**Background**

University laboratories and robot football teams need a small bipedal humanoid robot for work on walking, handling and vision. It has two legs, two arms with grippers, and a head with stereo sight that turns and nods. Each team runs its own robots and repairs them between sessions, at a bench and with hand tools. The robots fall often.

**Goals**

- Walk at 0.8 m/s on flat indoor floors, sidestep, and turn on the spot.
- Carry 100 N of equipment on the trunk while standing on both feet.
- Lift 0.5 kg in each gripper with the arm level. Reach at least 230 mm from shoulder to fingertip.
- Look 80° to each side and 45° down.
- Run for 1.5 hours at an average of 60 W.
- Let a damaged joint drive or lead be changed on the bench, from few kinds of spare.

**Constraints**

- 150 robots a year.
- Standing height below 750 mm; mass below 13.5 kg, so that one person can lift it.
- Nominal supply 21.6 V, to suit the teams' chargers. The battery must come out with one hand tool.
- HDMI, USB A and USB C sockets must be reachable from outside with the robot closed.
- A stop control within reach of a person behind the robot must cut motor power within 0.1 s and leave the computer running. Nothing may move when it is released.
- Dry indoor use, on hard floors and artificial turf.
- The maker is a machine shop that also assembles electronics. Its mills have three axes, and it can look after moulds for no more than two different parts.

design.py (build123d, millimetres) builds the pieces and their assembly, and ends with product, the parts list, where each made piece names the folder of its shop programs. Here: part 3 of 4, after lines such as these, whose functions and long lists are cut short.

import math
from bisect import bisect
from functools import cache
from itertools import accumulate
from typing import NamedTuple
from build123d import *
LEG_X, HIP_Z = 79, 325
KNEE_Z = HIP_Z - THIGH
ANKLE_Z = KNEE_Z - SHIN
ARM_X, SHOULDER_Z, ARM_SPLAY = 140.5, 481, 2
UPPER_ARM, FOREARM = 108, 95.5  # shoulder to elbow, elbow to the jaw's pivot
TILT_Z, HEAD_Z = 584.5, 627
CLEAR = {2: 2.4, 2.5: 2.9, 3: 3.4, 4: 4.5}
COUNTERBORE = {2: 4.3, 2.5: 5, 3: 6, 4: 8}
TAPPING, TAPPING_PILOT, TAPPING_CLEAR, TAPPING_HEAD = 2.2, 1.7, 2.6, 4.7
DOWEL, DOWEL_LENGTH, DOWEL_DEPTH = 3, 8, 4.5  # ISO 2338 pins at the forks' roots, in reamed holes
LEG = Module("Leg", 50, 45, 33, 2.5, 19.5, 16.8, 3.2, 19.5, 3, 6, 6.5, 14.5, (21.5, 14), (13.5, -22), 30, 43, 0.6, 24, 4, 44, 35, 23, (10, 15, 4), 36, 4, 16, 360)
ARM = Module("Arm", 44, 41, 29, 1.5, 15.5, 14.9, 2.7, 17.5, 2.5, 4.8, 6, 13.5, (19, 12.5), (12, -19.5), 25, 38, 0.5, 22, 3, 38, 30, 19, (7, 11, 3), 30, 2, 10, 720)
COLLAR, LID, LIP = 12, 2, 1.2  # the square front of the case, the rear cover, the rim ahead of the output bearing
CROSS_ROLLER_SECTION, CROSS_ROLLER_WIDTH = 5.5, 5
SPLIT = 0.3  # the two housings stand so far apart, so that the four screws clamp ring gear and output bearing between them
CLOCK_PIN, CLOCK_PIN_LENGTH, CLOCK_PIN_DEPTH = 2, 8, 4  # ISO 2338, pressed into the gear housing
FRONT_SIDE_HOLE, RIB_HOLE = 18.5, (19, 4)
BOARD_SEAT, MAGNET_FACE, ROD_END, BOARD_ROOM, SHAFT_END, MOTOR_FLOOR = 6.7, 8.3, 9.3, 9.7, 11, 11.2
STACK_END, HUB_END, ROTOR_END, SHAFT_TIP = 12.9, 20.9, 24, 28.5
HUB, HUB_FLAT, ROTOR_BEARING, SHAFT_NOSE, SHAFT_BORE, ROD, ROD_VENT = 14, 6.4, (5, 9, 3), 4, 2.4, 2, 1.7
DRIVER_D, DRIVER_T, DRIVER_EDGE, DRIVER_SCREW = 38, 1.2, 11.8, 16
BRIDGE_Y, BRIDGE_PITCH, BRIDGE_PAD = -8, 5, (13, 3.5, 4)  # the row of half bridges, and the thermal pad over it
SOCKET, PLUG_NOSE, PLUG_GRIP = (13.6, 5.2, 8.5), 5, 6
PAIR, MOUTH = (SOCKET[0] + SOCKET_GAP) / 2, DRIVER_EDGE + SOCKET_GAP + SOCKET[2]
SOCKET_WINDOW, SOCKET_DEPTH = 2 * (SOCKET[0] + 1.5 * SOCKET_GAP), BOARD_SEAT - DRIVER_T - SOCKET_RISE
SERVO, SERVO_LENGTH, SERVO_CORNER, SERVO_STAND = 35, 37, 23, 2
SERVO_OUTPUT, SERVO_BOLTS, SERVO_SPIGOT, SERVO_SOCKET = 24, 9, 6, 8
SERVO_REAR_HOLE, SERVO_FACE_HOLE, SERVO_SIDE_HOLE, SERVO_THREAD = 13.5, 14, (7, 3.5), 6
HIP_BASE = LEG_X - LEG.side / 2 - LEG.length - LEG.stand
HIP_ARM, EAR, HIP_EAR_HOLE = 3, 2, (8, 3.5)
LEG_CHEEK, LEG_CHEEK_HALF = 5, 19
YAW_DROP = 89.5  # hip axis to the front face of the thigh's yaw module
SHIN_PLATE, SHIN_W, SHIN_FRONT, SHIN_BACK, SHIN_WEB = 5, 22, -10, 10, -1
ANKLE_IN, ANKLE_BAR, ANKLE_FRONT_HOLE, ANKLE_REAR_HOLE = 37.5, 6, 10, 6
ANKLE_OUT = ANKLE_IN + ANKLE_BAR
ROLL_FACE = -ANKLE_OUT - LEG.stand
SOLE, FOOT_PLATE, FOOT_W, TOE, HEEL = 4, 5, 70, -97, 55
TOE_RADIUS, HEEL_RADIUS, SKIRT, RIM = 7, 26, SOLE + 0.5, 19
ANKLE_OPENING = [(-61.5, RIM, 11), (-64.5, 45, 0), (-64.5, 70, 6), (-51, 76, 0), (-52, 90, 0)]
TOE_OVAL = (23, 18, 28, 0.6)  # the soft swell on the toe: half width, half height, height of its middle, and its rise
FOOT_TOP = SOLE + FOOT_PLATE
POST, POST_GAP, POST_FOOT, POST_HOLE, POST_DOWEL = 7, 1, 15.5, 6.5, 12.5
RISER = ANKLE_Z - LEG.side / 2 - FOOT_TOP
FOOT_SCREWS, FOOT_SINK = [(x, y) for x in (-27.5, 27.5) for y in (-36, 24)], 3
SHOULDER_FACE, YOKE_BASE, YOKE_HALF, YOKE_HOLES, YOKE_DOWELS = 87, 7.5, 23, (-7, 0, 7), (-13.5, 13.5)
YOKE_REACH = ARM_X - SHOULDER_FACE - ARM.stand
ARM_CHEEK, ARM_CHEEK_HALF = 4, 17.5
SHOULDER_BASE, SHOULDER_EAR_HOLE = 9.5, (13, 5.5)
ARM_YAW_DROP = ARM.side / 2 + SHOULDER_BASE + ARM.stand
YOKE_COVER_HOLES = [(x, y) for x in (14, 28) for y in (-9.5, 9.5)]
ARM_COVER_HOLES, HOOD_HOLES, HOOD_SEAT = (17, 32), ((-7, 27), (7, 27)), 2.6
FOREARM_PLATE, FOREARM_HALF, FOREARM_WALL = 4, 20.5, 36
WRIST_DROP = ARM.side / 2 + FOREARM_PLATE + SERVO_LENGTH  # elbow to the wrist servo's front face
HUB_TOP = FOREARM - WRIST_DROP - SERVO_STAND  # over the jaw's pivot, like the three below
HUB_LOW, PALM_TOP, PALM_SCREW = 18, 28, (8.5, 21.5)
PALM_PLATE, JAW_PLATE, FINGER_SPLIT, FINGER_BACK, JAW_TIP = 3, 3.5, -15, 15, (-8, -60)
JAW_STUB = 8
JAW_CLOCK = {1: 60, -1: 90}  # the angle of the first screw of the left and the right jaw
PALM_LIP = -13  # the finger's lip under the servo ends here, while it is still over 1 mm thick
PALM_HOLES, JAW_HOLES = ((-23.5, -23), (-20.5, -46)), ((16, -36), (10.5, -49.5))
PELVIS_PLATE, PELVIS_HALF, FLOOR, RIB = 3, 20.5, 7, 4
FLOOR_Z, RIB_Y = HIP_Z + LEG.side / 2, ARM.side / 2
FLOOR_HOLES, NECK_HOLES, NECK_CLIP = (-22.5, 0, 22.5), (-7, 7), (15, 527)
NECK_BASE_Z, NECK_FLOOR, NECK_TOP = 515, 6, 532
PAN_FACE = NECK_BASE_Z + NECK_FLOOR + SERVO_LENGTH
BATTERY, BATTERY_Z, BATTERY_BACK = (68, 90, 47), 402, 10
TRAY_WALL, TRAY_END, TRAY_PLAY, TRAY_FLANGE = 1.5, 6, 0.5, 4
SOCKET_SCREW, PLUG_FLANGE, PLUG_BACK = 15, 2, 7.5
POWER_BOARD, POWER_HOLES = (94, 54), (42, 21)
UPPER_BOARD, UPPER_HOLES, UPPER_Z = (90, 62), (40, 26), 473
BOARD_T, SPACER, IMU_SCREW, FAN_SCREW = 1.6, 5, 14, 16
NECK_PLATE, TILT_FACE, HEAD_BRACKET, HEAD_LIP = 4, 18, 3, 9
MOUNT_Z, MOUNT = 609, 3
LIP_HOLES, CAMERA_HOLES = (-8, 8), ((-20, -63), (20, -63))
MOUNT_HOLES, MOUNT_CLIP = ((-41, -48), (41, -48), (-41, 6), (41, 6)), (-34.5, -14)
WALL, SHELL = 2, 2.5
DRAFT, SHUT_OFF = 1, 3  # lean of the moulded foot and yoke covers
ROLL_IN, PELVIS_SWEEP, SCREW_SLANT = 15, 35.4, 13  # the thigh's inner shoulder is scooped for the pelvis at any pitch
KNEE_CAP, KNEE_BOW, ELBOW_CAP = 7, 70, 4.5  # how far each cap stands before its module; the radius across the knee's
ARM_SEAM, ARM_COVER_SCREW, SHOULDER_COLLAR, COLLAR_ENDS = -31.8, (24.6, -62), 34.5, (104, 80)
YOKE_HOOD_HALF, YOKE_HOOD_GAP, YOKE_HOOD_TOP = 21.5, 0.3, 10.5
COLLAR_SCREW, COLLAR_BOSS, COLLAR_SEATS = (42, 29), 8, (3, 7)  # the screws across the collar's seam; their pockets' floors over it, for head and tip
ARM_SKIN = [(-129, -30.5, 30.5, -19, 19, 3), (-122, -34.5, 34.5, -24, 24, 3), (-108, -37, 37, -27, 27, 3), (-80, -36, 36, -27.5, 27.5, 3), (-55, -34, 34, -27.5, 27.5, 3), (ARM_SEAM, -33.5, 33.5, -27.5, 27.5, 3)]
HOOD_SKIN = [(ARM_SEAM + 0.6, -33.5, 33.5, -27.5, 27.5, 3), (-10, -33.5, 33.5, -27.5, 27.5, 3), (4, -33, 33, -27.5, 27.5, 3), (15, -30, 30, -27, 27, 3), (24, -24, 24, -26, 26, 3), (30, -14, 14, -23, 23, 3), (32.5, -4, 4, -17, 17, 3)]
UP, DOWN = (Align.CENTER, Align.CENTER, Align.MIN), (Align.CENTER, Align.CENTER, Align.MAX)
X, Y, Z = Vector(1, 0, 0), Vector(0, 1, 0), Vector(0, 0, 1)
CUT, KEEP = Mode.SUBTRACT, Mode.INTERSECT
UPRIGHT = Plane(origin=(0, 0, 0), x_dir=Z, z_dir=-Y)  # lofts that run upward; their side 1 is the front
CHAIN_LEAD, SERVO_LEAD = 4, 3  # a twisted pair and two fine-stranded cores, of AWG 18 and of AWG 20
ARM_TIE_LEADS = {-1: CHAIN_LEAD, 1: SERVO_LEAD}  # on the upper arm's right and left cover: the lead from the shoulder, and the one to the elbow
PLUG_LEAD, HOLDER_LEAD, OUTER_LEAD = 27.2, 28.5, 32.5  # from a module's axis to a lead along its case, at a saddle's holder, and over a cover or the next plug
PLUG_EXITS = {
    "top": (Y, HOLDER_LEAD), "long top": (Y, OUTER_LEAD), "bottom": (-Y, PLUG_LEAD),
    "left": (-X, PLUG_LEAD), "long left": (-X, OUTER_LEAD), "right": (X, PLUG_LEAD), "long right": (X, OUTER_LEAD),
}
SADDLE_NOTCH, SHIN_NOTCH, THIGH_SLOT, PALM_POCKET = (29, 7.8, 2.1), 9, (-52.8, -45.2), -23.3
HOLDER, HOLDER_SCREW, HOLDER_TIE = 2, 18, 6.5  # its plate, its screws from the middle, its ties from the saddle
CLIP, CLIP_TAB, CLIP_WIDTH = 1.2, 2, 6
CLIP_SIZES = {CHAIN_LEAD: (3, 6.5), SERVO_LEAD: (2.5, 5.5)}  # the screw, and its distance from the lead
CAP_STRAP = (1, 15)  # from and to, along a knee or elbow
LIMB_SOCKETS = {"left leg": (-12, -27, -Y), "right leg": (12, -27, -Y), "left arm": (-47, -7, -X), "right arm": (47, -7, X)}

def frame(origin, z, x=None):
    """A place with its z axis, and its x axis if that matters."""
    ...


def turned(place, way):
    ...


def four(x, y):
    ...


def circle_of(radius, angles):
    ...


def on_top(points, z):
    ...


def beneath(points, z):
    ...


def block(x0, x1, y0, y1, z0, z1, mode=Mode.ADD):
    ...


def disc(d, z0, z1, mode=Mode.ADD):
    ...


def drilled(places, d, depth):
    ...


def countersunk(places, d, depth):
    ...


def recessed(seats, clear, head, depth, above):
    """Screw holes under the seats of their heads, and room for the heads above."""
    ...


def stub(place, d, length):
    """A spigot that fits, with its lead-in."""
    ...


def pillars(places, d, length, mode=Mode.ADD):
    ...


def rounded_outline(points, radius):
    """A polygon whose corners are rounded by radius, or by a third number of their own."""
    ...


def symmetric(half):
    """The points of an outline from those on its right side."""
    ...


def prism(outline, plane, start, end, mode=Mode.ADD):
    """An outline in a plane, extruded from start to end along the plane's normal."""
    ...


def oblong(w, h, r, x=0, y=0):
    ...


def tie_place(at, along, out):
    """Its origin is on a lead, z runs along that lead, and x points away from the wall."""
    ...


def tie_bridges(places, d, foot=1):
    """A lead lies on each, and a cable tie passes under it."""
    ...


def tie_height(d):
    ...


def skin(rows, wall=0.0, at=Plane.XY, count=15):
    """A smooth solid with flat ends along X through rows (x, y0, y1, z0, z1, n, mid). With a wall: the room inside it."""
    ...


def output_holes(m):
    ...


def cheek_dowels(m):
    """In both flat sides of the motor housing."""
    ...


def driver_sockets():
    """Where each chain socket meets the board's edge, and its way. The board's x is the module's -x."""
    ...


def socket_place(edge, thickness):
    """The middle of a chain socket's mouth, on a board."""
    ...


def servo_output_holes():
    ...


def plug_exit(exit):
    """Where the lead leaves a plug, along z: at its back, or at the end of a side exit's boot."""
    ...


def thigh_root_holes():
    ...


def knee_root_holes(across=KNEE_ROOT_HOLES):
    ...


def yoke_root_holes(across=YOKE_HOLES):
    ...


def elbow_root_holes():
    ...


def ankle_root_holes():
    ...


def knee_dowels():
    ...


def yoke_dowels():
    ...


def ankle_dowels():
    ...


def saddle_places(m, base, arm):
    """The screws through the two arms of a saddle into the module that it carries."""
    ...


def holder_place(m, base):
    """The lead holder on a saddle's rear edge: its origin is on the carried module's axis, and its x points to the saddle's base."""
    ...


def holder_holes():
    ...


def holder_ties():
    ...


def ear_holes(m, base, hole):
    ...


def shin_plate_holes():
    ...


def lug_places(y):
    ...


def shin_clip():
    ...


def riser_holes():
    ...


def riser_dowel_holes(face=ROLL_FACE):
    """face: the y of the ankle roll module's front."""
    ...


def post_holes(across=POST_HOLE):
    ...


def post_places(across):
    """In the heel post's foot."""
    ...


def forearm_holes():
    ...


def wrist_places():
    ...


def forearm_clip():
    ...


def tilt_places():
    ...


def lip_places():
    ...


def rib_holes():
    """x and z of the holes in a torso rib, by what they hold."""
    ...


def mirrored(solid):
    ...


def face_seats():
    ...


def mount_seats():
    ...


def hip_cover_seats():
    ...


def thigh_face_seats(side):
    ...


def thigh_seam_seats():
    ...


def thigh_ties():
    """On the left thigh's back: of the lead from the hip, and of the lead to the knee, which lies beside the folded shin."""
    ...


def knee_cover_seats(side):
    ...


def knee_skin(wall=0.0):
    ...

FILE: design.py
@cache
def knee_cover():
    """The half on the +x side; its origin is on the knee's axis."""
    inner, outer = LEG.side / 2, LEG.side / 2 + LEG_CHEEK
    with BuildPart() as part:
        add(knee_skin())
        with BuildPart(mode=Mode.PRIVATE) as room:
            add(knee_skin(WALL))
            pillars([place * Pos(0, 0, -4) for place in knee_cover_seats(1)], 7.5, 20, CUT)
            block(inner - 2, inner + 2.2, -40, 40, -30, 31, CUT)
        add(room.part, mode=CUT)
        block(-40, 0, -40, 40, -30, 50, CUT)
        block(-1, inner + 0.4, -40, 40, -30, 30, CUT)
        pillars([frame((-1, 0, 0), X)], 77, inner + 1.4, CUT)
        block(-1, SHIN_W / 2 + CHAIN_LEAD + 3, 0, 40, 0, 50, CUT)  # for the folded shin and the lead beside it
        block(-1, outer + 0.3, -LEG_CHEEK_HALF, LEG_CHEEK_HALF + 0.4, 0, 50, CUT)
        pillars([frame((-1, 0, 0), X)], 2 * LEG_CHEEK_HALF + 0.8, outer + 1.3, CUT)
        pillars([knee_cover_seats(1)[1] * Pos(0, 0, -4)], 7.5, 1)
        for place in knee_cover_seats(1):
            recessed([place], CLEAR[2], COUNTERBORE[2], 4, 20)
    return part.part


def make_knee_left_cover():
    return knee_cover()


def make_knee_right_cover():
    return mirrored(knee_cover())


def cap_places(m):
    return [Pos(s * (m.length / 2 - m.inset), -m.across, m.side / 2 + WALL + 1) for s in (-1, 1)]


def cap_lead(m):
    """The elbow's lead feeds one module and two servos, and is the thinner kind."""
    return CHAIN_LEAD if m is LEG else SERVO_LEAD


def cap_tie(m):
    """The knee's lead leaves downward and rolls back on itself; the elbow's comes from above and wraps round."""
    y = m.side / 2 + 0.4 + WALL + tie_height(cap_lead(m))
    return tie_place((SHIN_NOTCH, y, -9), Z, Y) if m is LEG else tie_place((6, y, 12), (-1, 0, -1), Y)


def joint_cap(m, half, front, bow=None):
    """A guard over the top and front of a knee or elbow module, with a strap down its back for the lead; x is the joint's axis."""
    r, corner, low = m.side / 2, math.sqrt(m.corner**2 - m.side**2 / 4) + 0.4, cap_tie(m).position.Z - 5
    top, back = r + WALL + 1, r + 0.4 + WALL
    with BuildPart() as part:
        prism(rounded_outline([(r - 6, top, 1), *front, (r - 6, 1 - r, 0)], 0), Plane.YZ, -half, half)
        if bow:
            with BuildSketch(Plane.XY.offset(-m.side)):
                with Locations((0, bow + min(y for y, *_ in front) + 0.1)):
                    Circle(bow)
            extrude(amount=2 * m.side, mode=KEEP)
        else:
            fillet([e for e in part.edges() if abs(e.center().X) > half - 0.1 and (e.center().Y < -r or e.center().Z > r) and e.center().Y < r - 8], 0.8)
        prism(rounded_outline([(r - 8, top), (corner + 0.3, top), (back, corner + 0.9), (back, low), (r - 8, low)], 0), Plane.YZ, *CAP_STRAP)
        prism(rounded_outline(symmetric([(corner, r), (r + 0.4, corner), (r + 0.4, -corner), (corner - 0.4, -r - 0.5)]), 0), Plane.YZ, -m.length, m.length, CUT)
        tie_bridges([cap_tie(m)], cap_lead(m))
        countersunk(cap_places(m), m.screw, WALL + 1)
    return part.part


def make_knee_cap():
    """Its bowed front makes a crescent of each chamfer."""
    r = LEG.side / 2
    return joint_cap(LEG, r - 0.8, [(2.5 - r, r + WALL + 1, 3), (-r - KNEE_CAP, r - 6.5, 0), (-r - KNEE_CAP, 7 - r, 0), (-r - 1, 1 - r, 0)], KNEE_BOW)


def make_elbow_cap():
    """Its lower lip ends in a land, just under the module's corner."""
    r = ARM.side / 2
    with BuildPart() as part:
        add(joint_cap(ARM, r - 0.6, [(-r - ELBOW_CAP, r + WALL + 1, 12), (-r - ELBOW_CAP, 1 - r, 5.5)]))
        block(-r, r, -r, 0, -r, -r / 2, CUT)
    return part.part


def toe_cap(inset):
    """The toe's outline from the front, drawn back to the heel; its walls lean in by the mould's draft."""
    top, foot, lean = ANKLE_Z + LEG.side / 2 + 4.5, SKIRT - inset, math.tan(math.radians(DRAFT))
    half = [(FOOT_W / 2 - inset - (z - SKIRT) * lean, z, r) for z, r in ((foot, 0), (46, 70 - inset))] + [(FOOT_W / 2 - 6 - inset, top - inset, 13.5 - inset)]
    toe, heel = ([(y + s * (inset + (z - SKIRT) * lean), z) for z in heights] for y, s, heights in ((TOE, 1, (90, foot)), (HEEL, -1, (foot, RIM + 5))))
    with BuildPart() as cap:
        prism(rounded_outline(symmetric(half), 0), Plane.XZ, -HEEL - 1, 1 - TOE)
        prism(rounded_outline([*toe, *heel, (-20, RIM + 5), (-20, 90)], 0), Plane.YZ, -40, 40, KEEP)
        upright = [e for e in cap.edges() if e.center().Z > SKIRT + 1]
        fillet([e for e in upright if e.center().Y < TOE + TOE_RADIUS], TOE_RADIUS - inset)
        fillet([e for e in cap.edges() if e.center().Y > HEEL - 4 and SKIRT + 1 < e.center().Z < RIM], HEEL_RADIUS - inset)
    return cap.part


def ankle_opening():
    return rounded_outline([(60, RIM, 0), *ANKLE_OPENING, (60, 90, 0)], 0)


def make_foot_cover():
    """The tall toe cap over the ankle roll module, and the rim round the foot plate."""
    with BuildPart() as part:
        add(toe_cap(0))
        wide, high, z, rise = TOE_OVAL
        toe = Plane(frame((0, TOE, SKIRT), (-Y).rotate(Axis.X, -DRAFT), X) * Pos(0, z - SKIRT))
        for out, shrink in ((-0.1, -1), (rise, 7)):
            with BuildSketch(toe.offset(out)):
                Ellipse(wide - shrink, high - shrink)
        loft()
        add(toe_cap(WALL), mode=CUT)
        for x, y in FOOT_SCREWS:
            with BuildSketch(Plane.XY.offset(RIM)) as boss:
                with Locations((x, y)):
                    Circle(2.6)
                with Locations((x + math.copysign(3, x), y)):
                    Rectangle(6, 1.6)
                fillet([v for v in boss.vertices() if abs(abs(v.Y - y) - 0.8) < 0.01 and abs(v.X - x) < 3], 0.8)
            extrude(amount=FOOT_TOP - RIM, taper=DRAFT)
        prism(ankle_opening(), Plane.YZ, -40, 40, CUT)
        drilled(beneath(FOOT_SCREWS, FOOT_TOP), TAPPING_PILOT, 6)
    return part.part


def yoke_cover_seats():
    return on_top(YOKE_COVER_HOLES, ARM_CHEEK + 2)


def collar_places():
    """On the seam. Each half has one screw's head, and the pilot hole for the other's."""
    x, y = COLLAR_SCREW
    return on_top([(x, y), (x, -y)], -YOKE_HALF)


def half_collar(inset):
    """Half a drum about the shoulder's pitch axis; its outer end leans in by the mould's draft, its inner end by the shut-off angle."""
    start, end = (ARM_X - x for x in COLLAR_ENDS)
    lean, shut_off = (40 * math.tan(math.radians(angle)) for angle in (DRAFT, SHUT_OFF))
    with BuildPart() as drum:
        pillars([frame((0, 0, -YOKE_HALF), X)], 2 * (SHOULDER_COLLAR - inset), end)
        prism(rounded_outline([(start + inset, -YOKE_HALF), (end, -YOKE_HALF), (end - shut_off, 40 - YOKE_HALF), (start + inset + lean, 40 - YOKE_HALF)], 0), Plane.XZ, -40, 40, KEEP)
    return drum.part


def yoke_hood_outline(length, half):
    with BuildSketch() as outline:
        Circle(half)
        Rectangle(length, 2 * half, align=(Align.MIN, Align.CENTER))
    return outline.sketch


def yoke_cover_room():
    """All that lies under the cover."""
    with BuildPart() as room:
        add(half_collar(WALL))
        skirt = Plane.XY.offset(YOKE_HOOD_GAP)
        extrude(skirt * yoke_hood_outline(ARM_X - COLLAR_ENDS[0] + WALL + 1, YOKE_HOOD_HALF + 0.1), -YOKE_HALF - YOKE_HOOD_GAP, taper=-SHUT_OFF)
        with BuildPart(mode=Mode.PRIVATE) as pocket:
            extrude(skirt * yoke_hood_outline(YOKE_REACH - YOKE_BASE - WALL, ARM_CHEEK_HALF + 0.8), YOKE_HOOD_TOP - WALL - YOKE_HOOD_GAP, taper=DRAFT)
            fillet(pocket.edges().group_by(Axis.Z)[-1], WALL / 2)
        add(pocket.part)
        with Locations(*collar_places()):
            Cone(COLLAR_BOSS / 2 - 0.4, COLLAR_BOSS / 2, YOKE_HALF, align=UP, mode=CUT)
    return room.part


def make_yoke_cover():
    """Half of the collar round the shoulder yoke, with the cover of one cheek; placed like that cheek."""
    root = YOKE_REACH - YOKE_BASE
    with BuildPart() as part:
        extrude(Plane.XY.offset(YOKE_HOOD_GAP) * yoke_hood_outline(root, YOKE_HOOD_HALF), YOKE_HOOD_TOP - YOKE_HOOD_GAP, taper=DRAFT)
        chamfer([e for e in part.edges().group_by(Axis.Z)[-1] if e.center().X < root - 1], 3)
        add(half_collar(0))
        add(yoke_cover_room(), mode=CUT)
        with Locations(*[place * Pos(0, 0, -2) for place in yoke_cover_seats()]):
            Cone(3.6, 3.8, YOKE_HOOD_TOP - 1 - ARM_CHEEK, align=UP)
        disc(20, YOKE_HOOD_TOP - 0.4, YOKE_HOOD_TOP, CUT)
        drilled(yoke_cover_seats(), CLEAR[2], 2)
        with Locations(*yoke_cover_seats()):
            Cone(COUNTERBORE[2] / 2, COUNTERBORE[2] / 2 + 0.15, 6, align=UP, mode=CUT)
        for place, floor, hole in zip(collar_places(), COLLAR_SEATS, (TAPPING_CLEAR, TAPPING_PILOT)):
            pillars([place], hole, floor, CUT)
            with Locations(place * Pos(0, 0, floor)):
                Cone(TAPPING_HEAD / 2, TAPPING_HEAD / 2 + 0.3, YOKE_HALF - floor, align=UP, mode=CUT)
    return part.part


def hood_seats():
    return [frame((ARM.side / 2 + ARM_CHEEK + HOOD_SEAT, y, z - ARM.side / 2 - SHOULDER_BASE), X) for y, z in HOOD_HOLES]


@cache
def shoulder_hood():
    """Over the shoulder roll module; x points outward."""
    half = ARM.side / 2 + 0.4
    with BuildPart() as part:
        add(skin(HOOD_SKIN, 0, UPRIGHT))
        with BuildPart(mode=Mode.PRIVATE) as room:
            add(skin(HOOD_SKIN, WALL, UPRIGHT))
            block(-40, 40, -half + WALL, half - WALL, -40, 40, KEEP)
            pillars([place * Pos(0, 0, -HOOD_SEAT) for place in hood_seats()], 7.5, 20, CUT)
        add(room.part, mode=CUT)
        for s in (-1, 1):
            prism(rounded_outline([(-40, -half), (half + 1, -half), (half + 1, -12), (40, -2), (40, 40), (-40, 40)], 0), Plane.XZ, min(s * half, s * 40), max(s * half, s * 40), CUT)
        prism(rounded_outline([(-40, -40), (half, -40), (half, 19.2), (19.2, half), (-40, half)], 0), Plane.XZ, -40, 40, CUT)
        block(0, ARM.side / 2 + ARM_CHEEK, -ARM.length / 2 - 0.4, ARM.length / 2 + 0.4, -40, -0.6, CUT)
        recessed(hood_seats(), CLEAR[2], COUNTERBORE[2], HOOD_SEAT, 12)
    return part.part


def make_left_shoulder_hood():
    return shoulder_hood()


def make_right_shoulder_hood():
    return mirrored(shoulder_hood())


def arm_cover_seats():
    return [frame((ARM.side / 2 + ARM_CHEEK + 4, 0, x - UPPER_ARM), X) for x in ARM_COVER_HOLES]


def arm_seam_seat(side):
    return frame((8.5, side * ARM_COVER_SCREW[0], ARM_COVER_SCREW[1]), X)


def arm_tie():
    """On the back of each half, in line with its plug's boot."""
    return tie_place((PAIR, OUTER_LEAD, -80), Z, Y)


@cache
def arm_cover():
    """One side of the upper arm, down over the elbow's cheek; its origin is on the shoulder roll axis."""
    inner, outer, window = ARM.side / 2, ARM.side / 2 + ARM_CHEEK, -ARM_YAW_DROP - ARM.length
    with BuildPart() as part:
        add(skin(ARM_SKIN, 0, UPRIGHT))
        with BuildPart(mode=Mode.PRIVATE) as room:
            add(skin(ARM_SKIN, WALL, UPRIGHT))
            pillars([place * Pos(0, 0, -4) for place in arm_cover_seats()], 7.5, 20, CUT)
            block(-1, 22, -40, 40, window + 4, ARM_COVER_SCREW[1] + 3.6, CUT)
            block(inner - 2, inner + 2, -40, 40, -140, window - 4, CUT)
        add(room.part, mode=CUT)
        block(-40, 0, -40, 40, -140, 0, CUT)
        block(-1, inner, -inner - 0.4, inner + 0.4, window - 1, 0, CUT)
        block(-1, inner + 0.2, -40, inner + 0.4, -140, window + 4, CUT)
        block(-1, inner + 0.2, 0, 40, -140, ARM.side / 2 + 2 - UPPER_ARM, CUT)
        block(-1, outer, -40, 0, window - 4, window + 4, CUT)
        prism(rounded_outline([(s * (ARM_CHEEK_HALF + 0.4), z, r) for s, z, r in ((1, -34, 0), (-1, -34, 0), (-1, -UPPER_ARM - ARM_CHEEK_HALF - 0.4, 17.5), (1, -UPPER_ARM - ARM_CHEEK_HALF - 0.4, 17.5))], 0), Plane.YZ, 0, outer, CUT)
        prism(rounded_outline([(-inner - 1.6, window + 4), (-inner - 8.6, window + 11), (-inner - 8.6, window + 4)], 0), Plane.YZ, -1, outer, CUT)
        prism(oblong(SOCKET_WINDOW + 2, SOCKET[1] + 1, 1, y=window + SOCKET_DEPTH), Plane.XZ, -40, -inner, CUT)
        for s in (-1, 1):  # the seam screws' recesses run out through the skin
            x, y, z = arm_seam_seat(s).position
            block(x, inner, y, s * 40, z - TAPPING_HEAD / 2 + 0.3, z + TAPPING_HEAD / 2 - 0.3, CUT)
        recessed(arm_cover_seats(), CLEAR[2], COUNTERBORE[2], 4, 12)
    return part.part


def arm_half(s):
    """Each half has one seam screw's head, and the pilot hole for the other's."""
    with BuildPart() as part:
        add(arm_cover() if s > 0 else mirrored(arm_cover()))
        tie_bridges(on_side([arm_tie()], s), ARM_TIE_LEADS[s], 2)
        recessed(on_side([arm_seam_seat(-s)], s), TAPPING_CLEAR, TAPPING_HEAD, 8.5, 20)
        recessed(on_side([arm_seam_seat(s)], s), TAPPING_PILOT, TAPPING_HEAD, 8.5, 20)
    return part.part


def make_arm_left_cover():
    return arm_half(1)


def make_arm_right_cover():
    return arm_half(-1)

# ---------------------------------------------------------------- grippers: x points outward from the jaw's pivot, z up

PALM_Y = SERVO_LENGTH / 2
JAW_Y = PALM_Y + PALM_PLATE + 0.5


def palm_outline():
    x, z = JAW_TIP
    with BuildSketch() as outline:
        with BuildLine():
            Polyline((-6, -HUB_LOW), (12, -HUB_LOW), (SERVO / 2, -12.5), (SERVO / 2, PALM_TOP), (-14, PALM_TOP))
            Spline((-14, PALM_TOP), (-19, 27), (-25, 22), (-29.5, 8), (-30, -15), (-27.5, -38), (-20.5, -53), (x, z))
            Line((x, z), (x, z + 9))
            Spline((x, z + 9), (-14.5, -46), (-17, -36), (-16.5, -26), (-12.5, -19.5), (-6, -HUB_LOW))
        make_face()
    return outline.sketch


def jaw_outline():
    x, z = JAW_TIP[0] + 0.3, JAW_TIP[1]
    with BuildSketch() as outline:
        with BuildLine():
            ThreePointArc((0, -16.5), (-16.5, 0), (0, 16.5))
            Spline((0, 16.5), (6, 15.7), (15, 11), (23, -2), (25.5, -18), (23, -40), (15, -55.5), (4, z - 0.3), (x, z))
            Line((x, z), (x, z + 9))
            Spline((x, z + 9), (0, -50), (5.5, -45), (7, -35), (5.5, -23), (0, -16.5))
        make_face()
    return outline.sketch


def palm_places(side):
    """The flat screws through the palm into the wrist hub and the servo."""
    corner = SERVO_FACE_HOLE if side < 0 else SERVO_REAR_HOLE
    points = [(s * PALM_SCREW[0], PALM_SCREW[1]) for s in (-1, 1)] + [(-corner, -corner), (corner, corner)] + [(-corner, corner)] * (side < 0)
    return [frame((x, side * (PALM_Y + PALM_PLATE), z), Y * side) for x, z in points]


def finger_seats(holes):
    return [frame((x, FINGER_SPLIT - 3.5, z), -Y) for x, z in holes]


def palm_body(y0, y1):
    """The palm's outline between two depths, less the room for hub and servo."""
    with BuildPart() as part:
        prism(palm_outline(), Plane.XZ, -y1, -y0)
        block(-SERVO / 2 - 0.3, 30, -PALM_Y, PALM_Y, -HUB_LOW - 0.5, 30, CUT)
        block(PALM_LIP, 30, -PALM_Y, PALM_Y, -HUB_LOW - 4, 0, CUT)
    return part.part


def palm_tie():
    return tie_place((PALM_POCKET, PALM_Y + PALM_PLATE + tie_height(SERVO_LEAD), 13), -Z, Y)


@cache
def palm():
    with BuildPart() as part:
        add(palm_body(FINGER_SPLIT, PALM_Y + PALM_PLATE))
        prism(oblong(7.5, 28, 3, PALM_POCKET - 0.5, 1), Plane.XZ, -PALM_Y, 20, CUT)
        prism(oblong(6, 15, 2.4, PALM_POCKET - 0.5), Plane.XZ, -JAW_Y, 0, CUT)
        block(PALM_POCKET, -SERVO / 2, FINGER_SPLIT, 0, -6.5, 6.5, CUT)
        prism(rounded_outline([(JAW_Y, -22), (FINGER_BACK, -34), (FINGER_BACK, -70), (JAW_Y, -70)], 0), Plane.YZ, -40, 30, CUT)
        stub(frame((0, PALM_Y + PALM_PLATE, 0), Y), JAW_STUB, JAW_PLATE + 0.5)
        countersunk(palm_places(1), 2.5, PALM_PLATE)
        tie_bridges([palm_tie()], SERVO_LEAD)
        drilled([place * Pos(0, 0, -3.5) for place in finger_seats(PALM_HOLES)], TAPPING_PILOT, 8)
    return part.part


@cache
def palm_plate():
    with BuildPart() as part:
        add(palm_body(-PALM_Y - PALM_PLATE, FINGER_SPLIT))
        drilled([frame((0, -JAW_Y, 0), -Y)], SERVO_OUTPUT + 2, PALM_PLATE + 1)
        countersunk(palm_places(-1), 2.5, PALM_PLATE)
        recessed(finger_seats(PALM_HOLES), TAPPING_CLEAR, TAPPING_HEAD, 3.5, 8)
    return part.part


def jaw_body(y0, y1):
    """The jaw's outline between two depths, outside the circle that the servo's corners sweep."""
    with BuildPart() as part:
        prism(jaw_outline(), Plane.XZ, -y1, -y0)
        drilled([frame((0, -30, 0), -Y)], 2 * SERVO_CORNER + 3, 60)
        block(-30, 30, -30, 30, -13, 30, CUT)
    return part.part


def jaw_seats(s):
    return [frame((x, -PALM_Y - SERVO_STAND - 3, z), -Y) for x, z in circle_of(SERVO_BOLTS, range(JAW_CLOCK[s], 360, 120))]


def jaw(s):
    front = JAW_Y + JAW_PLATE
    with BuildPart() as part:
        prism(jaw_outline(), Plane.XZ, JAW_Y, front)
        add(jaw_body(-JAW_Y, FINGER_SPLIT))
        prism(rounded_outline([(-front, -19), (0.5 - JAW_Y, -29), (0.5 - JAW_Y, -70), (-front, -70)], 0), Plane.YZ, -30, 30, CUT)
        pillars([frame((0, -PALM_Y - SERVO_STAND, 0), -Y)], SERVO_OUTPUT + 1, 2)
        drilled([frame((0, -PALM_Y - SERVO_STAND, 0), Y)], SERVO_SPIGOT + 0.3, 2)
        recessed(jaw_seats(s), CLEAR[2.5], COUNTERBORE[2.5], 3, 5)
        recessed(finger_seats(JAW_HOLES), TAPPING_CLEAR, TAPPING_HEAD, 3.5, 8)
    return part.part


@cache
def jaw_finger():
    """The jaw's rear half, with the cheek that turns on the palm's stub."""
    back = JAW_Y + JAW_PLATE
    with BuildPart() as part:
        add(jaw_body(FINGER_SPLIT, JAW_Y))
        prism(jaw_outline(), Plane.XZ, -back, -JAW_Y)
        prism(rounded_outline([(back, -19), (FINGER_BACK, -42), (FINGER_BACK, -70), (back, -70)], 0), Plane.YZ, -30, 30, CUT)
        drilled([frame((0, back, 0), Y)], JAW_STUB + 0.6, JAW_PLATE)
        drilled([place * Pos(0, 0, -3.5) for place in finger_seats(JAW_HOLES)], TAPPING_PILOT, 8)
    return part.part


def make_left_palm():
    return palm()


def make_right_palm():
    return mirrored(palm())


def make_left_palm_plate():
    return palm_plate()


def make_right_palm_plate():
    return mirrored(palm_plate())


def make_left_jaw():
    return jaw(1)


def make_right_jaw():
    return mirrored(jaw(-1))


def make_left_jaw_finger():
    return jaw_finger()


def make_right_jaw_finger():
    return mirrored(jaw_finger())


# ---------------------------------------------------------------- putting it together

places, bodies, joins, joints, couples, drives, tools = {}, {"torso": []}, [], [], [], [], []
SIDES, SCREWS, sockets, lead_ends = {1: "left", -1: "right"}, set(), {}, {}


def point(place, *local):
    return tuple(round(v, 3) for v in (place * Pos(*local)).position)


def copy_of(piece, body, place):
    places.setdefault(piece, []).append(place)
    name = f"{piece}-{len(places[piece])}"
    bodies.setdefault(body, []).append(name)
    return name


def step(steps, names, way, travel=60):
    steps.append({"put": names, "from": tuple(way), "travel": travel} if steps else {"put": names})


def put(steps, piece, body, place, way=Z, travel=60):
    """Fits one copy; way is where it comes from, in the piece's own axes."""
    name = copy_of(piece, body, place)
    step(steps, [name], turned(place, way), travel)
    return name


def put_group(steps, name, own_steps, way, travel=70):
    steps.append({"group": name, "steps": own_steps})
    steps.append({"put": ["@" + name], "from": tuple(way), "travel": travel})


def screw_name(kind, d, length):
    """Machine screws have a locking patch (DIN 267-28), but for the plain ones of the chest panel and the PC-ABS covers."""
    return f"Tapping screw {d}x{length}" if kind == "Tapping" else f"{kind} screw M{d}x{length}" + ", thread lock" * (kind != "Plain cap")


def screws(steps, kind, d, length, body, place, seats, travel=30):
    """Drives screws at their seats on the piece at place: those that point the same way in one step."""
    by_way = {}
    SCREWS.add((kind, d, length))
    for own in seats:
        by_way.setdefault(turned(place * own, Z), []).append(copy_of(screw_name(kind, d, length), body, place * own))
    for way, names in by_way.items():
        step(steps, names, way, length + travel)


def bearing(steps, name, place, inner_body, outer_body, way):
    rings = [copy_of(f"{name} inner ring", inner_body, place), copy_of(f"{name} outer ring", outer_body, place)]
    step(steps, rings, turned(place, way), 40)
    return rings


def dowels(steps, holder, body, place, seats, piece="Dowel", depth=DOWEL_DEPTH):
    joins.extend([holder, put(steps, piece, body, place * own * Pos(0, 0, -depth), travel=depth + 10), "press"] for own in seats)


def socketed(name, piece, body, place, edges, thickness):
    """A board with its chain sockets, built aside; returns the steps and the board."""
    steps = []
    pcb = put(steps, piece, body, place)
    sockets[name] = [(put(steps, "Chain socket", body, at, Y, 15), body, at) for edge in edges for at in [place * socket_place(edge, thickness)]]
    joins.extend([pcb, socket, "solder"] for socket, _, _ in sockets[name])
    return steps, pcb


def plug_name(exit):
    return {"straight": "Chain plug", "end": "Terminator plug"}.get(exit, f"Chain plug, {exit} exit")


def plug_in(steps, name, *exits):
    """Both plugs of a module, or the power board's four: straight, with a side exit, or the one that ends a chain. A long one goes in last."""
    for (socket, body, place), exit in sorted(zip(sockets[name], exits, strict=True), key=lambda pair: "long" in pair[1]):
        joins.append([socket, put(steps, plug_name(exit), body, place, travel=PLUG_NOSE + 8), "press"])
        lead_ends.setdefault(name, []).append((place, place * plug_exit(exit if exit in PLUG_EXITS else None)))


def tie_down(steps, holder, body, place, seats, d=CHAIN_LEAD):
    for own in seats:
        tie = copy_of("Cable tie" if d == CHAIN_LEAD else "Small cable tie", body, place * own)
        steps.append({"put": [tie], "in_place": "tied"})
        joins.append([holder, tie, "tie"])


def clip(steps, body, place, d=CHAIN_LEAD):
    put(steps, "Cable clamp" if d == CHAIN_LEAD else "Small cable clamp", body, place, travel=12)
    screws(steps, "Cap", CLIP_SIZES[d][0], 6, body, place, [Pos(0, 0, CLIP_TAB)], 8)


def hold_leads(steps, body, place):
    """Ties both leads of the module that a saddle carries to that saddle, in line with their plugs' boots."""
    holder = put(steps, "Lead holder", body, place, travel=25)
    screws(steps, "Flat", 2.5, 6, body, place, on_top(holder_holes(), HOLDER))
    tie_down(steps, holder, body, place, holder_ties())


def axis_of(name, parent, child, place, axis, travel):
    """A driven hinge on the axis of the module or servo at place."""
    joints.append({"name": name, "type": "hinge", "on": parent, "moves": child, "at": point(place, 0, 0, 0), "axis": tuple(axis), "range": list(travel)})
    return joints[-1]


def module(m, joint, place, case, output_x, idler=False, pinned=False, plugs=()):
    """Builds a servo module with its case on the body case, and returns its steps. pinned: it takes the dowels of a fork; plugs: those that go in on the bench."""
    size, name = m.name, joint["name"]
    output, rotor_body = joint["moves"] if case == joint["on"] else joint["on"], f"{name} rotor"
    flange_place = frame(place.position, turned(place, Z), output_x)
    back, bearing_seat = place * Pos(0, 0, -m.length), Pos(0, 0, -LIP - CROSS_ROLLER_WIDTH)

    motor = []
    housing = put(motor, f"{size} motor housing", case, place)
    rear_rings = bearing(motor, "Rotor bearing", back * Pos(0, 0, STACK_END), rotor_body, case, Z)
    shaft = put(motor, "Rotor shaft", rotor_body, back)
    front_rings = bearing(motor, "Rotor bearing", back * Pos(0, 0, HUB_END - ROTOR_BEARING[2]), rotor_body, case, Z)
    stator = put(motor, f"{size} stator", case, back)
    rotor = put(motor, f"{size} rotor", rotor_body, back)
    sun = put(motor, f"{size} sun gear", rotor_body, place)
    rotor_magnet = put(motor, "Rotor encoder magnet", rotor_body, back, -Z)

    steps = []
    front = put(steps, f"{size} gear housing", case, place)
    inner, outer = bearing(steps, f"{size} output bearing", place * bearing_seat, output, case, -Z)
    flange = put(steps, f"{size} output flange", output, flange_place, -Z)
    carrier = put(steps, f"{size} planet carrier", output, flange_place, -Z)
    ring = put(steps, f"{size} ring gear", case, place, -Z)
    rod = put(steps, f"{size} encoder rod", output, back * Pos(0, 0, ROD_END), -Z)
    dowels(steps, front, case, place, beneath([m.clock], SPLIT - m.gear_length), "Clocking pin", CLOCK_PIN_DEPTH)
    put_group(steps, f"{name} motor", motor, turned(place, -Z))
    own = []
    cup = put(own, "Magnet cup", output, back)
    magnet = put(own, "Output encoder magnet", output, back * Pos(0, 0, MAGNET_FACE), -Z)
    put_group(steps, f"{name} magnet", own, turned(place, -Z))  # the magnet stops the cup on the rod's end, clear of the rotor shaft
    driver = back * frame((0, 0, BOARD_SEAT), -Z, -X)
    own, pcb = socketed(name, "Driver board", case, driver, driver_sockets(), DRIVER_T)
    put_group(steps, f"{name} driver", own, turned(place, -Z))
    screws(steps, "Cap", 2, 5, case, driver, on_top([(0, -DRIVER_SCREW), (0, DRIVER_SCREW)], DRIVER_T))
    joins.append([stator, pcb, "solder"])  # from the open back, before the cover goes on
    pad = put(steps, "Thermal pad", case, driver * Pos(0, BRIDGE_Y, DRIVER_T))
    lid = back * frame((0, 0, LID), -Z, X)
    cover = put(steps, f"{size} {'idler' if idler else 'rear'} cover", case, lid)
    screws(steps, "Flat", 2.5, 30, case, lid, on_top(four(m.tie, m.tie), LID))
    put(steps, f"{size} output collar", output, flange_place)
    if pinned:
        dowels(steps, housing, case, place, cheek_dowels(m))
    if plugs:
        plug_in(steps, name, *plugs)
    # The rod is a dowel fit locked with retaining compound
    pressed = [(front, outer), (front, ring), (flange, inner), (flange, carrier), (flange, rod), (shaft, rotor)]
    pressed += [pair for rings in (rear_rings, front_rings) for pair in ((shaft, rings[0]), (housing, rings[1]))]
    if idler:
        journal, _ = bearing(steps, f"{size} idler bearing", lid * Pos(0, 0, LID + m.stand), case, output, Z)
        pressed.append((cover, journal))
    joins.extend([*pair, "press"] for pair in pressed)
    joins.extend([*pair, "glue"] for pair in ((housing, stator), (shaft, sun), (shaft, rotor_magnet), (rod, cup), (cup, magnet), (pcb, pad)))

    way = turned(place, Z)
    sense = round(Vector(way).dot(Vector(joint["axis"]))) * (1 if case == joint["on"] else -1)
    joints.append({"name": rotor_body, "type": "hinge", "on": case, "moves": rotor_body, "at": point(place, 0, 0, 0), "axis": way})
    couples.append({"follows": rotor_body, "drive": name, "ratio": sense * m.ratio, "between": [sun, carrier], "unit": True})
    drives.append({"joint": name, "by": [stator, rotor], "rated": m.rated, "peak": m.peak, "speed": m.speed})
    return steps


def servo(steps, joint, place, output_x, way, last=False):
    """A small servo with its case on the joint's first body. The last of a chain has the bus's termination in its spare socket."""
    case = copy_of("Servo case", joint["on"], place)
    output = copy_of("Servo output", joint["moves"], frame(place.position, turned(place, Z), output_x))
    if last:
        own = [{"put": [case, output]}]
        plug = put(own, "Servo terminator plug", joint["on"], place * frame((SERVO / 2, 0, -SERVO_SOCKET), X, Y), travel=10)
        joins.append([case, plug, "press"])
        put_group(steps, f"{joint['name']} servo", own, way, 60)
    else:
        step(steps, [case, output], way)
    drives.append({"joint": joint["name"], "by": [case, output], "rated": 0.8, "peak": 3.5, "speed": 900})


def fork(steps, m, name, body, drive, idler, root_holes, thickness, length, root="Flat"):
    """Closes both cheeks of a fork over a module and onto their dowels; the idler cheek slides onto its bearing. root: the kind of screw there."""
    put(steps, f"{name} drive cheek", body, drive, travel=25)
    screws(steps, "Flat", m.screw, length, body, drive, on_top(output_holes(m), thickness))
    screws(steps, root, m.screw, 10 if m is LEG else 8, body, drive, on_top(root_holes, thickness))
    put(steps, f"{name} idler cheek", body, idler, travel=25)
    screws(steps, root, m.screw, 10 if m is LEG else 8, body, idler, on_top(root_holes, thickness))


def leg_clips():
    """In the axes of a leg: on the shin, under the ankle pitch module, and on the side of the ankle roll module."""
    return (
        Pos(0, 0, (KNEE_Z + ANKLE_Z) / 2) * shin_clip(),
        frame((LEG.length / 2 - LEG.inset, LEG.across, ANKLE_Z - LEG.side / 2), -Z, (-4, 3, 0)),
        frame((LEG.side / 2, ROLL_FACE - LEG.inset, ANKLE_Z - FRONT_SIDE_HOLE), X, -Z),
    )


def pelvis_clip(s):
    return frame((s * (LEG.length - LEG.inset), LEG.side / 2, HIP_Z + FRONT_SIDE_HOLE), Y, (-10 * s, 0, -1))


def neck_clips():
    """For the tilt servo's lead on the back rib and on that servo; for the camera's on the rib, the servo and the camera mount."""
    (x, z), (across, up) = NECK_CLIP, SERVO_SIDE_HOLE
    rib = [frame((s * x, RIB_Y + RIB, z), Y, way) for s, way in ((-1, Z), (1, -X))]
    tilt = [frame((TILT_FACE - SERVO_LENGTH + up, SERVO / 2, TILT_Z + s * across), Y, way) for s, way in ((-1, (1, 0, -1)), (1, -Z))]
    return (rib[0], tilt[0]), (rib[1], tilt[1], frame((*MOUNT_CLIP, MOUNT_Z + MOUNT), Z, X))


def build_foot(s):
    side, steps, base = SIDES[s], [], Pos(s * LEG_X, 0, 0)
    foot, ankle, joint = f"{side} foot", f"{side} ankle", f"{side} ankle roll"
    roll = base * frame((0, ROLL_FACE, ANKLE_Z), Y, X)
    plate = put(steps, "Foot plate", foot, base * Pos(0, 0, SOLE))
    own = []
    riser = put(own, "Foot riser", foot, base * Pos(0, ROLL_FACE - LEG.length / 2, FOOT_TOP))
    dowels(own, riser, foot, base, on_top(riser_dowel_holes(), FOOT_TOP + RISER), "Riser dowel", RISER + DOWEL_DEPTH)
    put_group(steps, f"{side} foot riser", own, Z, 30)
    put_group(steps, f"{joint} module", module(LEG, axis_of(joint, ankle, foot, roll, Y * -s, (-25, 25)), roll, foot, X), Z)
    screws(steps, "Cap", 3, 22, foot, base, beneath(riser_holes(), SOLE + FOOT_SINK))
    plug_in(steps, joint, "bottom", "end")
    clip(steps, foot, base * leg_clips()[2])
    put(steps, "Foot cover", foot, base, travel=100)
    screws(steps, "Tapping", TAPPING, 6.5, foot, base, beneath(FOOT_SCREWS, SOLE + FOOT_SINK))
    bar = base * frame((0, -ANKLE_OUT, ANKLE_Z), Y, X)
    front_bar = put(steps, "Ankle front bar", ankle, bar, travel=30)
    screws(steps, "Flat", 3, 12, ankle, bar, on_top(output_holes(LEG), ANKLE_BAR))
    dowels(steps, front_bar, ankle, bar, ankle_dowels())
    own, post = [], base * frame((0, ANKLE_OUT + POST_GAP, ANKLE_Z), Y, -X)
    dowels(own, put(own, "Heel post", foot, post), foot, post, post_places(POST_DOWEL))
    put_group(steps, f"{side} heel post", own, Z, 60)
    screws(steps, "Cap", 3, 8, foot, base, beneath(post_holes(), SOLE + FOOT_SINK))
    own, bar = [], base * frame((0, ANKLE_IN, ANKLE_Z), Y, X)
    rear_bar = put(own, "Ankle rear bar", ankle, bar)
    dowels(own, rear_bar, ankle, bar, ankle_dowels())
    inner, _ = bearing(own, "Leg idler bearing", base * frame((0, ANKLE_OUT + POST_GAP, ANKLE_Z), Y), ankle, foot, Z)
    put_group(steps, f"{side} ankle rear bar", own, -Y, 30)
    joins.extend([[rear_bar, inner, "press"], [plate, put(steps, "Sole", foot, base, -Z), "glue"]])
    return steps


def build_leg(s):
    """From the thigh's yaw module down."""
    side, steps, base = SIDES[s], [], Pos(s * LEG_X, 0, 0)
    thigh, knee, shin, ankle = (f"{side} {link}" for link in ("thigh", "knee fork", "shin", "ankle"))
    yaw = base * frame((0, 0, HIP_Z - YAW_DROP), -Z, X * s)
    put_group(steps, f"{side} thigh yaw module", module(LEG, axis_of(f"{side} thigh yaw", thigh, knee, yaw, Z * s, (-90, 90)), yaw, thigh, X * s, pinned=True), Z)
    knee_base = yaw * Pos(0, 0, LEG.stand)
    dowels(steps, put(steps, "Knee base", knee, knee_base), knee, knee_base, knee_dowels())
    screws(steps, "Cap", 3, 10, knee, knee_base, on_top(output_holes(LEG), 4.5))

    def pitch_module(joint, parent, child, z, travel, output_x, plate):
        place = base * frame((LEG.length / 2, 0, z), X, Y)
        own = module(LEG, axis_of(f"{side} {joint}", parent, child, place, X, travel), place, shin, output_x, idler=True)
        put(own, "Shin plate", shin, plate)
        screws(own, "Black flat", 3, 10, shin, plate, on_top(shin_plate_holes(), SHIN_PLATE))
        return own

    def cheeks(z, x):
        return [base * frame((k * LEG.side / 2, 0, z), X * k, x) for k in (1, -1)]

    upper, lower = base * frame((0, 0, KNEE_Z - LEG.side / 2), -Z, -X), base * Pos(0, 0, ANKLE_Z + LEG.side / 2)
    knee_axis, (on_shin, under_ankle, _) = base * Pos(0, 0, KNEE_Z), leg_clips()
    own = pitch_module("knee", knee, shin, KNEE_Z, (0, 135), Z, upper)
    cap = put(own, "Knee cap", shin, knee_axis, X, 70)
    screws(own, "Flat", 3, 8, shin, knee_axis, cap_places(LEG))
    put_group(steps, f"{side} knee module", own, -Z)
    fork(steps, LEG, "Knee", knee, *cheeks(KNEE_Z, Z), knee_root_holes(), LEG_CHEEK, 10)
    for k, hand in SIDES.items():
        put(steps, f"Knee {hand} cover", knee, knee_axis, X * k, 45)
        screws(steps, "Cap", 2, 8, knee, knee_axis, knee_cover_seats(k))
    put(steps, "Shin", shin, base * Pos(0, 0, (KNEE_Z + ANKLE_Z) / 2), -Y)
    screws(steps, "Black flat", 3, 16, shin, upper, lug_places(SHIN_BACK))
    put_group(steps, f"{side} ankle pitch module", pitch_module("ankle pitch", shin, ankle, ANKLE_Z, (-50, 50), Y, lower), Y)
    screws(steps, "Black flat", 3, 16, shin, lower, lug_places(SHIN_BACK))
    plug_in(steps, f"{side} knee", "bottom", "bottom")
    plug_in(steps, f"{side} ankle pitch", "bottom", "bottom")
    tie_down(steps, cap, shin, knee_axis, [cap_tie(LEG)])
    for place in (on_shin, under_ankle):
        clip(steps, shin, base * place)
    put_group(steps, f"{side} foot", build_foot(s), -Z, 90)
    fork(steps, LEG, "Ankle", ankle, *cheeks(ANKLE_Z, Y), ankle_root_holes(), LEG_CHEEK, 10)
    return steps


def hip_saddle_place(s):
    return frame((s * (LEG.length + LEG.stand), 0, HIP_Z), X * s, Y)


def build_hip(steps, s):
    side, centre, saddle_place = SIDES[s], Pos(s * LEG_X, 0, HIP_Z), hip_saddle_place(s)
    hip, thigh = f"{side} hip", f"{side} thigh"
    put(steps, "Hip saddle", hip, saddle_place)
    screws(steps, "Flat", 3, 12, hip, saddle_place * Rot(0, 0, 90), on_top(output_holes(LEG), HIP_BASE))
    roll = centre * frame((0, -LEG.length / 2, 0), -Y, X * -s)
    joint = axis_of(f"{side} hip roll", hip, thigh, roll, Y * -s, (-ROLL_IN, 90))
    joint["after"] = {f"{side} shoulder roll": 90}  # the hand hangs in the thigh's way
    # It goes into its saddle with both plugs in; the hip pitch module's face then keeps them from coming out
    put_group(steps, f"{side} hip roll module", module(LEG, joint, roll, hip, -Z, idler=True, plugs=("top", "top")), X * s)
    screws(steps, "Flat", 3, 8, hip, saddle_place, saddle_places(LEG, HIP_BASE, HIP_ARM))
    ear_place = frame(saddle_place.position - Y * LEG.length / 2, -Y, Z * -s)
    put(steps, "Hip ear", hip, ear_place)
    screws(steps, "Flat", 2.5, 6, hip, ear_place, on_top(ear_holes(LEG, HIP_BASE, HIP_EAR_HOLE), EAR))
    put(steps, f"{side.title()} hip cover", hip, centre, X * s, 80)
    screws(steps, "Cap", 3, 6, hip, centre, on_side(hip_cover_seats(), s))
    put_group(steps, f"{side} leg", build_leg(s), -Z)
    fork(steps, LEG, "Thigh", thigh, *(centre * frame((0, k * LEG.side / 2, 0), Y * k, -Z) for k in (-1, 1)), thigh_root_holes(), LEG_CHEEK, 10, "Cap")
    plug_in(steps, f"{side} hip pitch", *{1: ("left", "straight"), -1: ("straight", "right")}[s])
    plug_in(steps, f"{side} thigh yaw", *{1: ("long right", "right"), -1: ("left", "long left")}[s])
    clip(steps, "torso", pelvis_clip(s))
    hold_leads(steps, hip, saddle_place * holder_place(LEG, HIP_BASE))
    covers = []
    for half, k in (("back", 1), ("front", -1)):
        covers.append(put(steps, f"{side.title()} thigh {half} cover", thigh, centre, Y * k))
        screws(steps, "Cap", 2, 8, thigh, centre, thigh_face_seats(k))
    screws(steps, "Tapping", TAPPING, 9.5, thigh, centre, on_side(thigh_seam_seats(), s), 40)
    tie_down(steps, covers[0], thigh, centre, on_side(thigh_ties(), s))


def on_side(seats, s):
    """Seats of a left piece, for the piece of side s."""
    return [frame(*((s * x, y, z) for x, y, z in (p.position, turned(p, Z), turned(p, X)))) for p in seats]


def arm_place(s):
    return Pos(s * ARM_X, 0, SHOULDER_Z) * Rot(0, -s * ARM_SPLAY, 0)


def build_gripper(steps, s):
    side, arm = SIDES[s], arm_place(s)
    hand, moving, pivot = f"{side} hand", f"{side} jaw", arm * Pos(0, 0, -UPPER_ARM - FOREARM)
    hub = pivot * frame((0, 0, HUB_TOP), -Z, Y)
    put(steps, "Wrist hub", hand, hub)
    screws(steps, "Cap", 2.5, 8, hand, hub, on_top(servo_output_holes(), 3.5))
    fixed = put(steps, f"{side.title()} palm", hand, pivot, Y)
    place = pivot * frame((0, -PALM_Y, 0), -Y, Z)
    servo(steps, axis_of(f"{side} gripper", hand, moving, place, Y * -s, (0, 60)), place, turned(arm * Rot(0, -JAW_CLOCK[s], 0), X), -Y, last=True)
    screws(steps, "Black flat", 2.5, 8, hand, pivot, on_side(palm_places(1), s))
    put(steps, f"{side.title()} palm plate", hand, pivot, -Y)
    screws(steps, "Black flat", 2.5, 8, hand, pivot, on_side(palm_places(-1), s))
    screws(steps, "Tapping", TAPPING, 9.5, hand, pivot, on_side(finger_seats(PALM_HOLES), s))
    put(steps, f"{side.title()} jaw", moving, pivot, -Y)
    screws(steps, "Cap", 2.5, 8, moving, pivot, on_side(jaw_seats(s), s))
    put(steps, f"{side.title()} jaw finger", moving, pivot, Y)
    screws(steps, "Tapping", TAPPING, 9.5, moving, pivot, on_side(finger_seats(JAW_HOLES), s))
    tie_down(steps, fixed, hand, pivot, on_side([palm_tie()], s), SERVO_LEAD)
    tools.append({"on": fixed, "at": point(pivot, s * (JAW_TIP[0] - 1), 0, JAW_TIP[1] + 5), "payload_kg": 0.5})


def shoulder_saddle_place(s):
    return arm_place(s) * frame((0, 0, ARM.stand - ARM_YAW_DROP), Z, Y)


def forearm_place(s):
    return arm_place(s) * frame((0, 0, -UPPER_ARM - ARM.side / 2), -Z, X)


def build_arm(s):
    """From the shoulder roll module down."""
    side, steps, arm, saddle_place = SIDES[s], [], arm_place(s), shoulder_saddle_place(s)
    yoke, shoulder, upper, fore = (f"{side} {link}" for link in ("yoke", "shoulder", "upper arm", "forearm"))
    up, across = Vector(turned(arm, Z)), Vector(turned(arm, X))
    yaw = saddle_place * Pos(0, 0, -ARM.stand)
    put_group(steps, f"{side} arm yaw module", module(ARM, axis_of(f"{side} arm yaw", shoulder, upper, yaw, up * s, (-90, 90)), yaw, upper, -across, pinned=True), Z)
    put(steps, "Shoulder saddle", shoulder, saddle_place)
    screws(steps, "Cap", 2.5, 8, shoulder, saddle_place * Rot(0, 0, 90), on_top(output_holes(ARM), 4))
    roll = arm * frame((0, -ARM.length / 2, 0), -Y, -Z)
    joint = axis_of(f"{side} shoulder roll", yoke, shoulder, roll, Y * -s, (-5 - ARM_SPLAY, 150 - ARM_SPLAY))
    put_group(steps, f"{side} shoulder roll module", module(ARM, joint, roll, shoulder, X * -s, idler=True, plugs=("top", "top")), up)
    screws(steps, "Flat", 2.5, 8, shoulder, saddle_place, saddle_places(ARM, SHOULDER_BASE, ARM_CHEEK))
    ear_place = arm * frame((0, -ARM.length / 2, ARM.stand - ARM_YAW_DROP), -Y, X)
    put(steps, "Shoulder ear", shoulder, ear_place)
    screws(steps, "Flat", 2.5, 6, shoulder, ear_place, on_top(ear_holes(ARM, SHOULDER_BASE, SHOULDER_EAR_HOLE), EAR))
    put(steps, f"{side.title()} shoulder hood", shoulder, arm, X * s, 80)
    screws(steps, "Cap", 2, 6, shoulder, arm, on_side(hood_seats(), s))

    elbow_axis, bracket = arm * Pos(0, 0, -UPPER_ARM), forearm_place(s)
    elbow = elbow_axis * frame((ARM.length / 2, 0, 0), X, Y)
    own = module(ARM, axis_of(f"{side} elbow", upper, fore, elbow, -across, (0, 120)), elbow, fore, up, idler=True)
    put(own, "Forearm bracket", fore, bracket)
    screws(own, "Flat", 2.5, 8, fore, bracket, on_top(forearm_holes(), FOREARM_PLATE))
    cap = put(own, "Elbow cap", fore, elbow_axis, X, 60)
    screws(own, "Flat", 2.5, 6, fore, elbow_axis, cap_places(ARM))
    wrist = elbow_axis * frame((0, 0, -WRIST_DROP), -Z, Y)
    servo(own, axis_of(f"{side} wrist", fore, f"{side} hand", wrist, up * s, (-90, 90)), wrist, Y, -up)
    screws(own, "Flat", 2.5, 8, fore, bracket, wrist_places())
    put_group(steps, f"{side} forearm", own, -up)
    fork(steps, ARM, "Elbow", upper, *(elbow_axis * frame((k * ARM.side / 2, 0, 0), X * k, Z) for k in (1, -1)), elbow_root_holes(), ARM_CHEEK, 8, "Cap")
    covers = {}
    for k, hand in SIDES.items():
        covers[k] = put(steps, f"Arm {hand} cover", upper, arm, X * k, 45)
        screws(steps, "Cap", 2, 8, upper, arm, on_side(arm_cover_seats(), k))
    for k in SIDES:
        screws(steps, "Tapping", TAPPING, 16, upper, arm, on_side([arm_seam_seat(-k)], k))
    plug_in(steps, f"{side} arm yaw", "long top", "long top")
    plug_in(steps, f"{side} elbow", "bottom", "right")
    for k, cover in covers.items():
        tie_down(steps, cover, upper, arm, on_side([arm_tie()], k), ARM_TIE_LEADS[k])
    tie_down(steps, cap, fore, elbow_axis, [cap_tie(ARM)], cap_lead(ARM))
    clip(steps, fore, bracket * forearm_clip(), SERVO_LEAD)
    build_gripper(steps, s)
    return steps


def build_shoulder(steps, s):
    side = SIDES[s]
    yoke, base = f"{side} yoke", frame((s * (SHOULDER_FACE + ARM.stand), 0, SHOULDER_Z), X * s, Y)
    dowels(steps, put(steps, "Yoke base", yoke, base), yoke, base, yoke_dowels())
    screws(steps, "Flat", 2.5, 12, yoke, base, on_top(output_holes(ARM), YOKE_BASE))
    put_group(steps, f"{side} arm", build_arm(s), X * s, 90)
    cheeks = [frame((s * ARM_X, k * YOKE_HALF, SHOULDER_Z), Y * k, X * -s) for k in (-1, 1)]
    fork(steps, ARM, "Shoulder", yoke, *cheeks, yoke_root_holes(), ARM_CHEEK, 10)
    hold_leads(steps, f"{side} shoulder", shoulder_saddle_place(s) * holder_place(ARM, SHOULDER_BASE))
    for place in cheeks:
        put(steps, "Yoke cover", yoke, place)
        screws(steps, "Plain cap", 2, 6, yoke, place, yoke_cover_seats())
    for place in cheeks:
        screws(steps, "Tapping", TAPPING, 9.5, yoke, place, [collar_places()[0] * Pos(0, 0, COLLAR_SEATS[0])])


def build_head():
    steps, shell, mount = [], Pos(0, 0, HEAD_Z), Pos(0, 0, MOUNT_Z)
    put(steps, "Camera mount", "head", mount)
    put(steps, "Stereo camera", "head", mount * Pos(0, 0, MOUNT))
    screws(steps, "Cap", 3, 8, "head", mount, beneath(CAMERA_HOLES, 0))
    clip(steps, "head", neck_clips()[1][2], SERVO_LEAD)
    put(steps, "Head shell", "head", shell, Y, 130)
    screws(steps, "Cap", 2.5, 6, "head", shell, mount_seats())
    put(steps, "Face plate", "head", shell, -Y)
    screws(steps, "Tapping", TAPPING, 9.5, "head", shell, face_seats(), 100)
    put(steps, "Head bracket", "head", HEAD_BRACKET_PLACE, X)
    screws(steps, "Cap", 2.5, 6, "head", HEAD_BRACKET_PLACE, lip_places())
    return steps


def build_neck(steps):
    base, pan = frame((0, 0, NECK_BASE_Z), Z, Y), Pos(0, 0, PAN_FACE)
    own = []
    put(own, "Neck base", "torso", base)
    servo(own, axis_of("head pan", "torso", "neck", pan, Z, (-90, 90)), pan, X, Z)
    screws(own, "Flat", 2.5, 10, "torso", base, beneath(four(SERVO_REAR_HOLE, SERVO_REAR_HOLE), 0))
    put_group(steps, "neck base", own, -Y)


def build_head_joint(steps):
    bracket, tilt = Pos(0, 0, PAN_FACE + SERVO_STAND), frame((TILT_FACE, 0, TILT_Z), X, -Z)
    put(steps, "Neck bracket", "neck", bracket)
    screws(steps, "Flat", 2.5, 8, "neck", bracket, on_top(servo_output_holes(), NECK_PLATE))
    # The chin comes down on the chest at 55 degrees; the controller stops short of that, and at 45 when the head is turned
    servo(steps, axis_of("head tilt", "neck", "head", tilt, X, (-30, 52)), tilt, -Z, X, last=True)
    screws(steps, "Flat", 2.5, 8, "neck", bracket, tilt_places())
    for on_rib, on_servo, *_ in neck_clips():
        clip(steps, "torso", on_rib, SERVO_LEAD)
        clip(steps, "neck", on_servo, SERVO_LEAD)
    steps.append({"group": "head", "steps": build_head()})
    steps.append({"put": ["@head"], "path": [(3, 0, 0), (0, 0, 70)]})
    screws(steps, "Flat", 2.5, 8, "head", HEAD_BRACKET_PLACE, on_top(servo_output_holes(), HEAD_BRACKET))


HEAD_BRACKET_PLACE = frame((TILT_FACE + SERVO_STAND, 0, TILT_Z), X, -Z)
FRONT_RIB, BACK_RIB = frame((0, -RIB_Y, 0), -Y, X), frame((0, RIB_Y, 0), Y, -X)
POWER_PLACE, COMPUTER_PLACE = (BACK_RIB * Pos(0, z, RIB + SPACER) for z in (BATTERY_Z, UPPER_Z))
BUS_PLACE = FRONT_RIB * Pos(0, UPPER_Z, RIB + SPACER)


def build_torso(steps):
    holes = rib_holes()

    def rib_screws(rib, names):
        for name in names:
            screws(steps, "Flat", *((2.5, 8) if name == "shoulders" else (3, 10)), "torso", rib, on_top(holes[name], RIB))

    put(steps, "Torso rib", "torso", BACK_RIB)
    rib_screws(BACK_RIB, ["floor"])
    for place in on_top(holes["handle"], RIB):
        put(steps, "Handle post", "torso", BACK_RIB * place)
    screws(steps, "Flat", 4, 10, "torso", BACK_RIB, beneath(holes["handle"], 0))
    imu = Pos(0, 0, FLOOR_Z + FLOOR)
    put(steps, "Inertial unit", "torso", imu)
    screws(steps, "Cap", 2, 6, "torso", imu, on_top([(-IMU_SCREW, 0), (IMU_SCREW, 0)], 2))
    for s, side in SIDES.items():
        pitch = frame((s * SHOULDER_FACE, 0, SHOULDER_Z), X * s, -Z)
        own = module(ARM, axis_of(f"{side} shoulder pitch", "torso", f"{side} yoke", pitch, -X, (-160, 160)), pitch, "torso", Y)
        put_group(steps, f"{side} shoulder pitch module", own, -Y)
    build_neck(steps)
    rib_screws(BACK_RIB, ["shoulders", "neck"])
    for side in SIDES.values():
        plug_in(steps, f"{side} shoulder pitch", "straight", "straight")
    put(steps, "Torso rib", "torso", FRONT_RIB)
    rib_screws(FRONT_RIB, ["floor", "shoulders", "neck"])

    tray, plug = [], FRONT_RIB * Pos(0, BATTERY_Z, -RIB_Y - BATTERY_BACK)
    tray_place = frame((0, 0, 0), -Y, X)
    put(tray, "Battery tray", "torso", tray_place)
    put(tray, "Battery plug", "torso", plug * Pos(0, 0, -TRAY_END), -Z)
    screws(tray, "Tapping", TAPPING, 6.5, "torso", plug, beneath([(-SOCKET_SCREW, 0), (SOCKET_SCREW, 0)], -TRAY_END - PLUG_FLANGE))
    put_group(steps, "battery tray", tray, -Y, 100)
    screws(steps, "Cap", 2.5, 8, "torso", tray_place, on_top(holes["lower"], RIB_Y + RIB + TRAY_FLANGE))
    for piece, place, pattern in (("Power board", POWER_PLACE, POWER_HOLES), ("Computer", COMPUTER_PLACE, UPPER_HOLES), ("Bus board", BUS_PLACE, UPPER_HOLES)):
        step(steps, [copy_of("Spacer", "torso", place * own) for own in on_top(four(*pattern), -SPACER)], turned(place, Z))
        if piece == "Power board":
            put_group(steps, "power board", socketed("power", piece, "torso", place, LIMB_SOCKETS.values(), BOARD_T)[0], turned(place, Z))
        else:
            put(steps, piece, "torso", place)
        screws(steps, "Cap", 2.5, 10, "torso", place, on_top(four(*pattern), BOARD_T))
    plug_in(steps, "power", "straight", "straight", "bottom", "bottom")
    fan = COMPUTER_PLACE * Pos(0, 0, 11)
    put(steps, "Fan", "torso", fan)
    screws(steps, "Cap", 2.5, 12, "torso", fan, on_top(four(FAN_SCREW, FAN_SCREW), 7))
    return plug
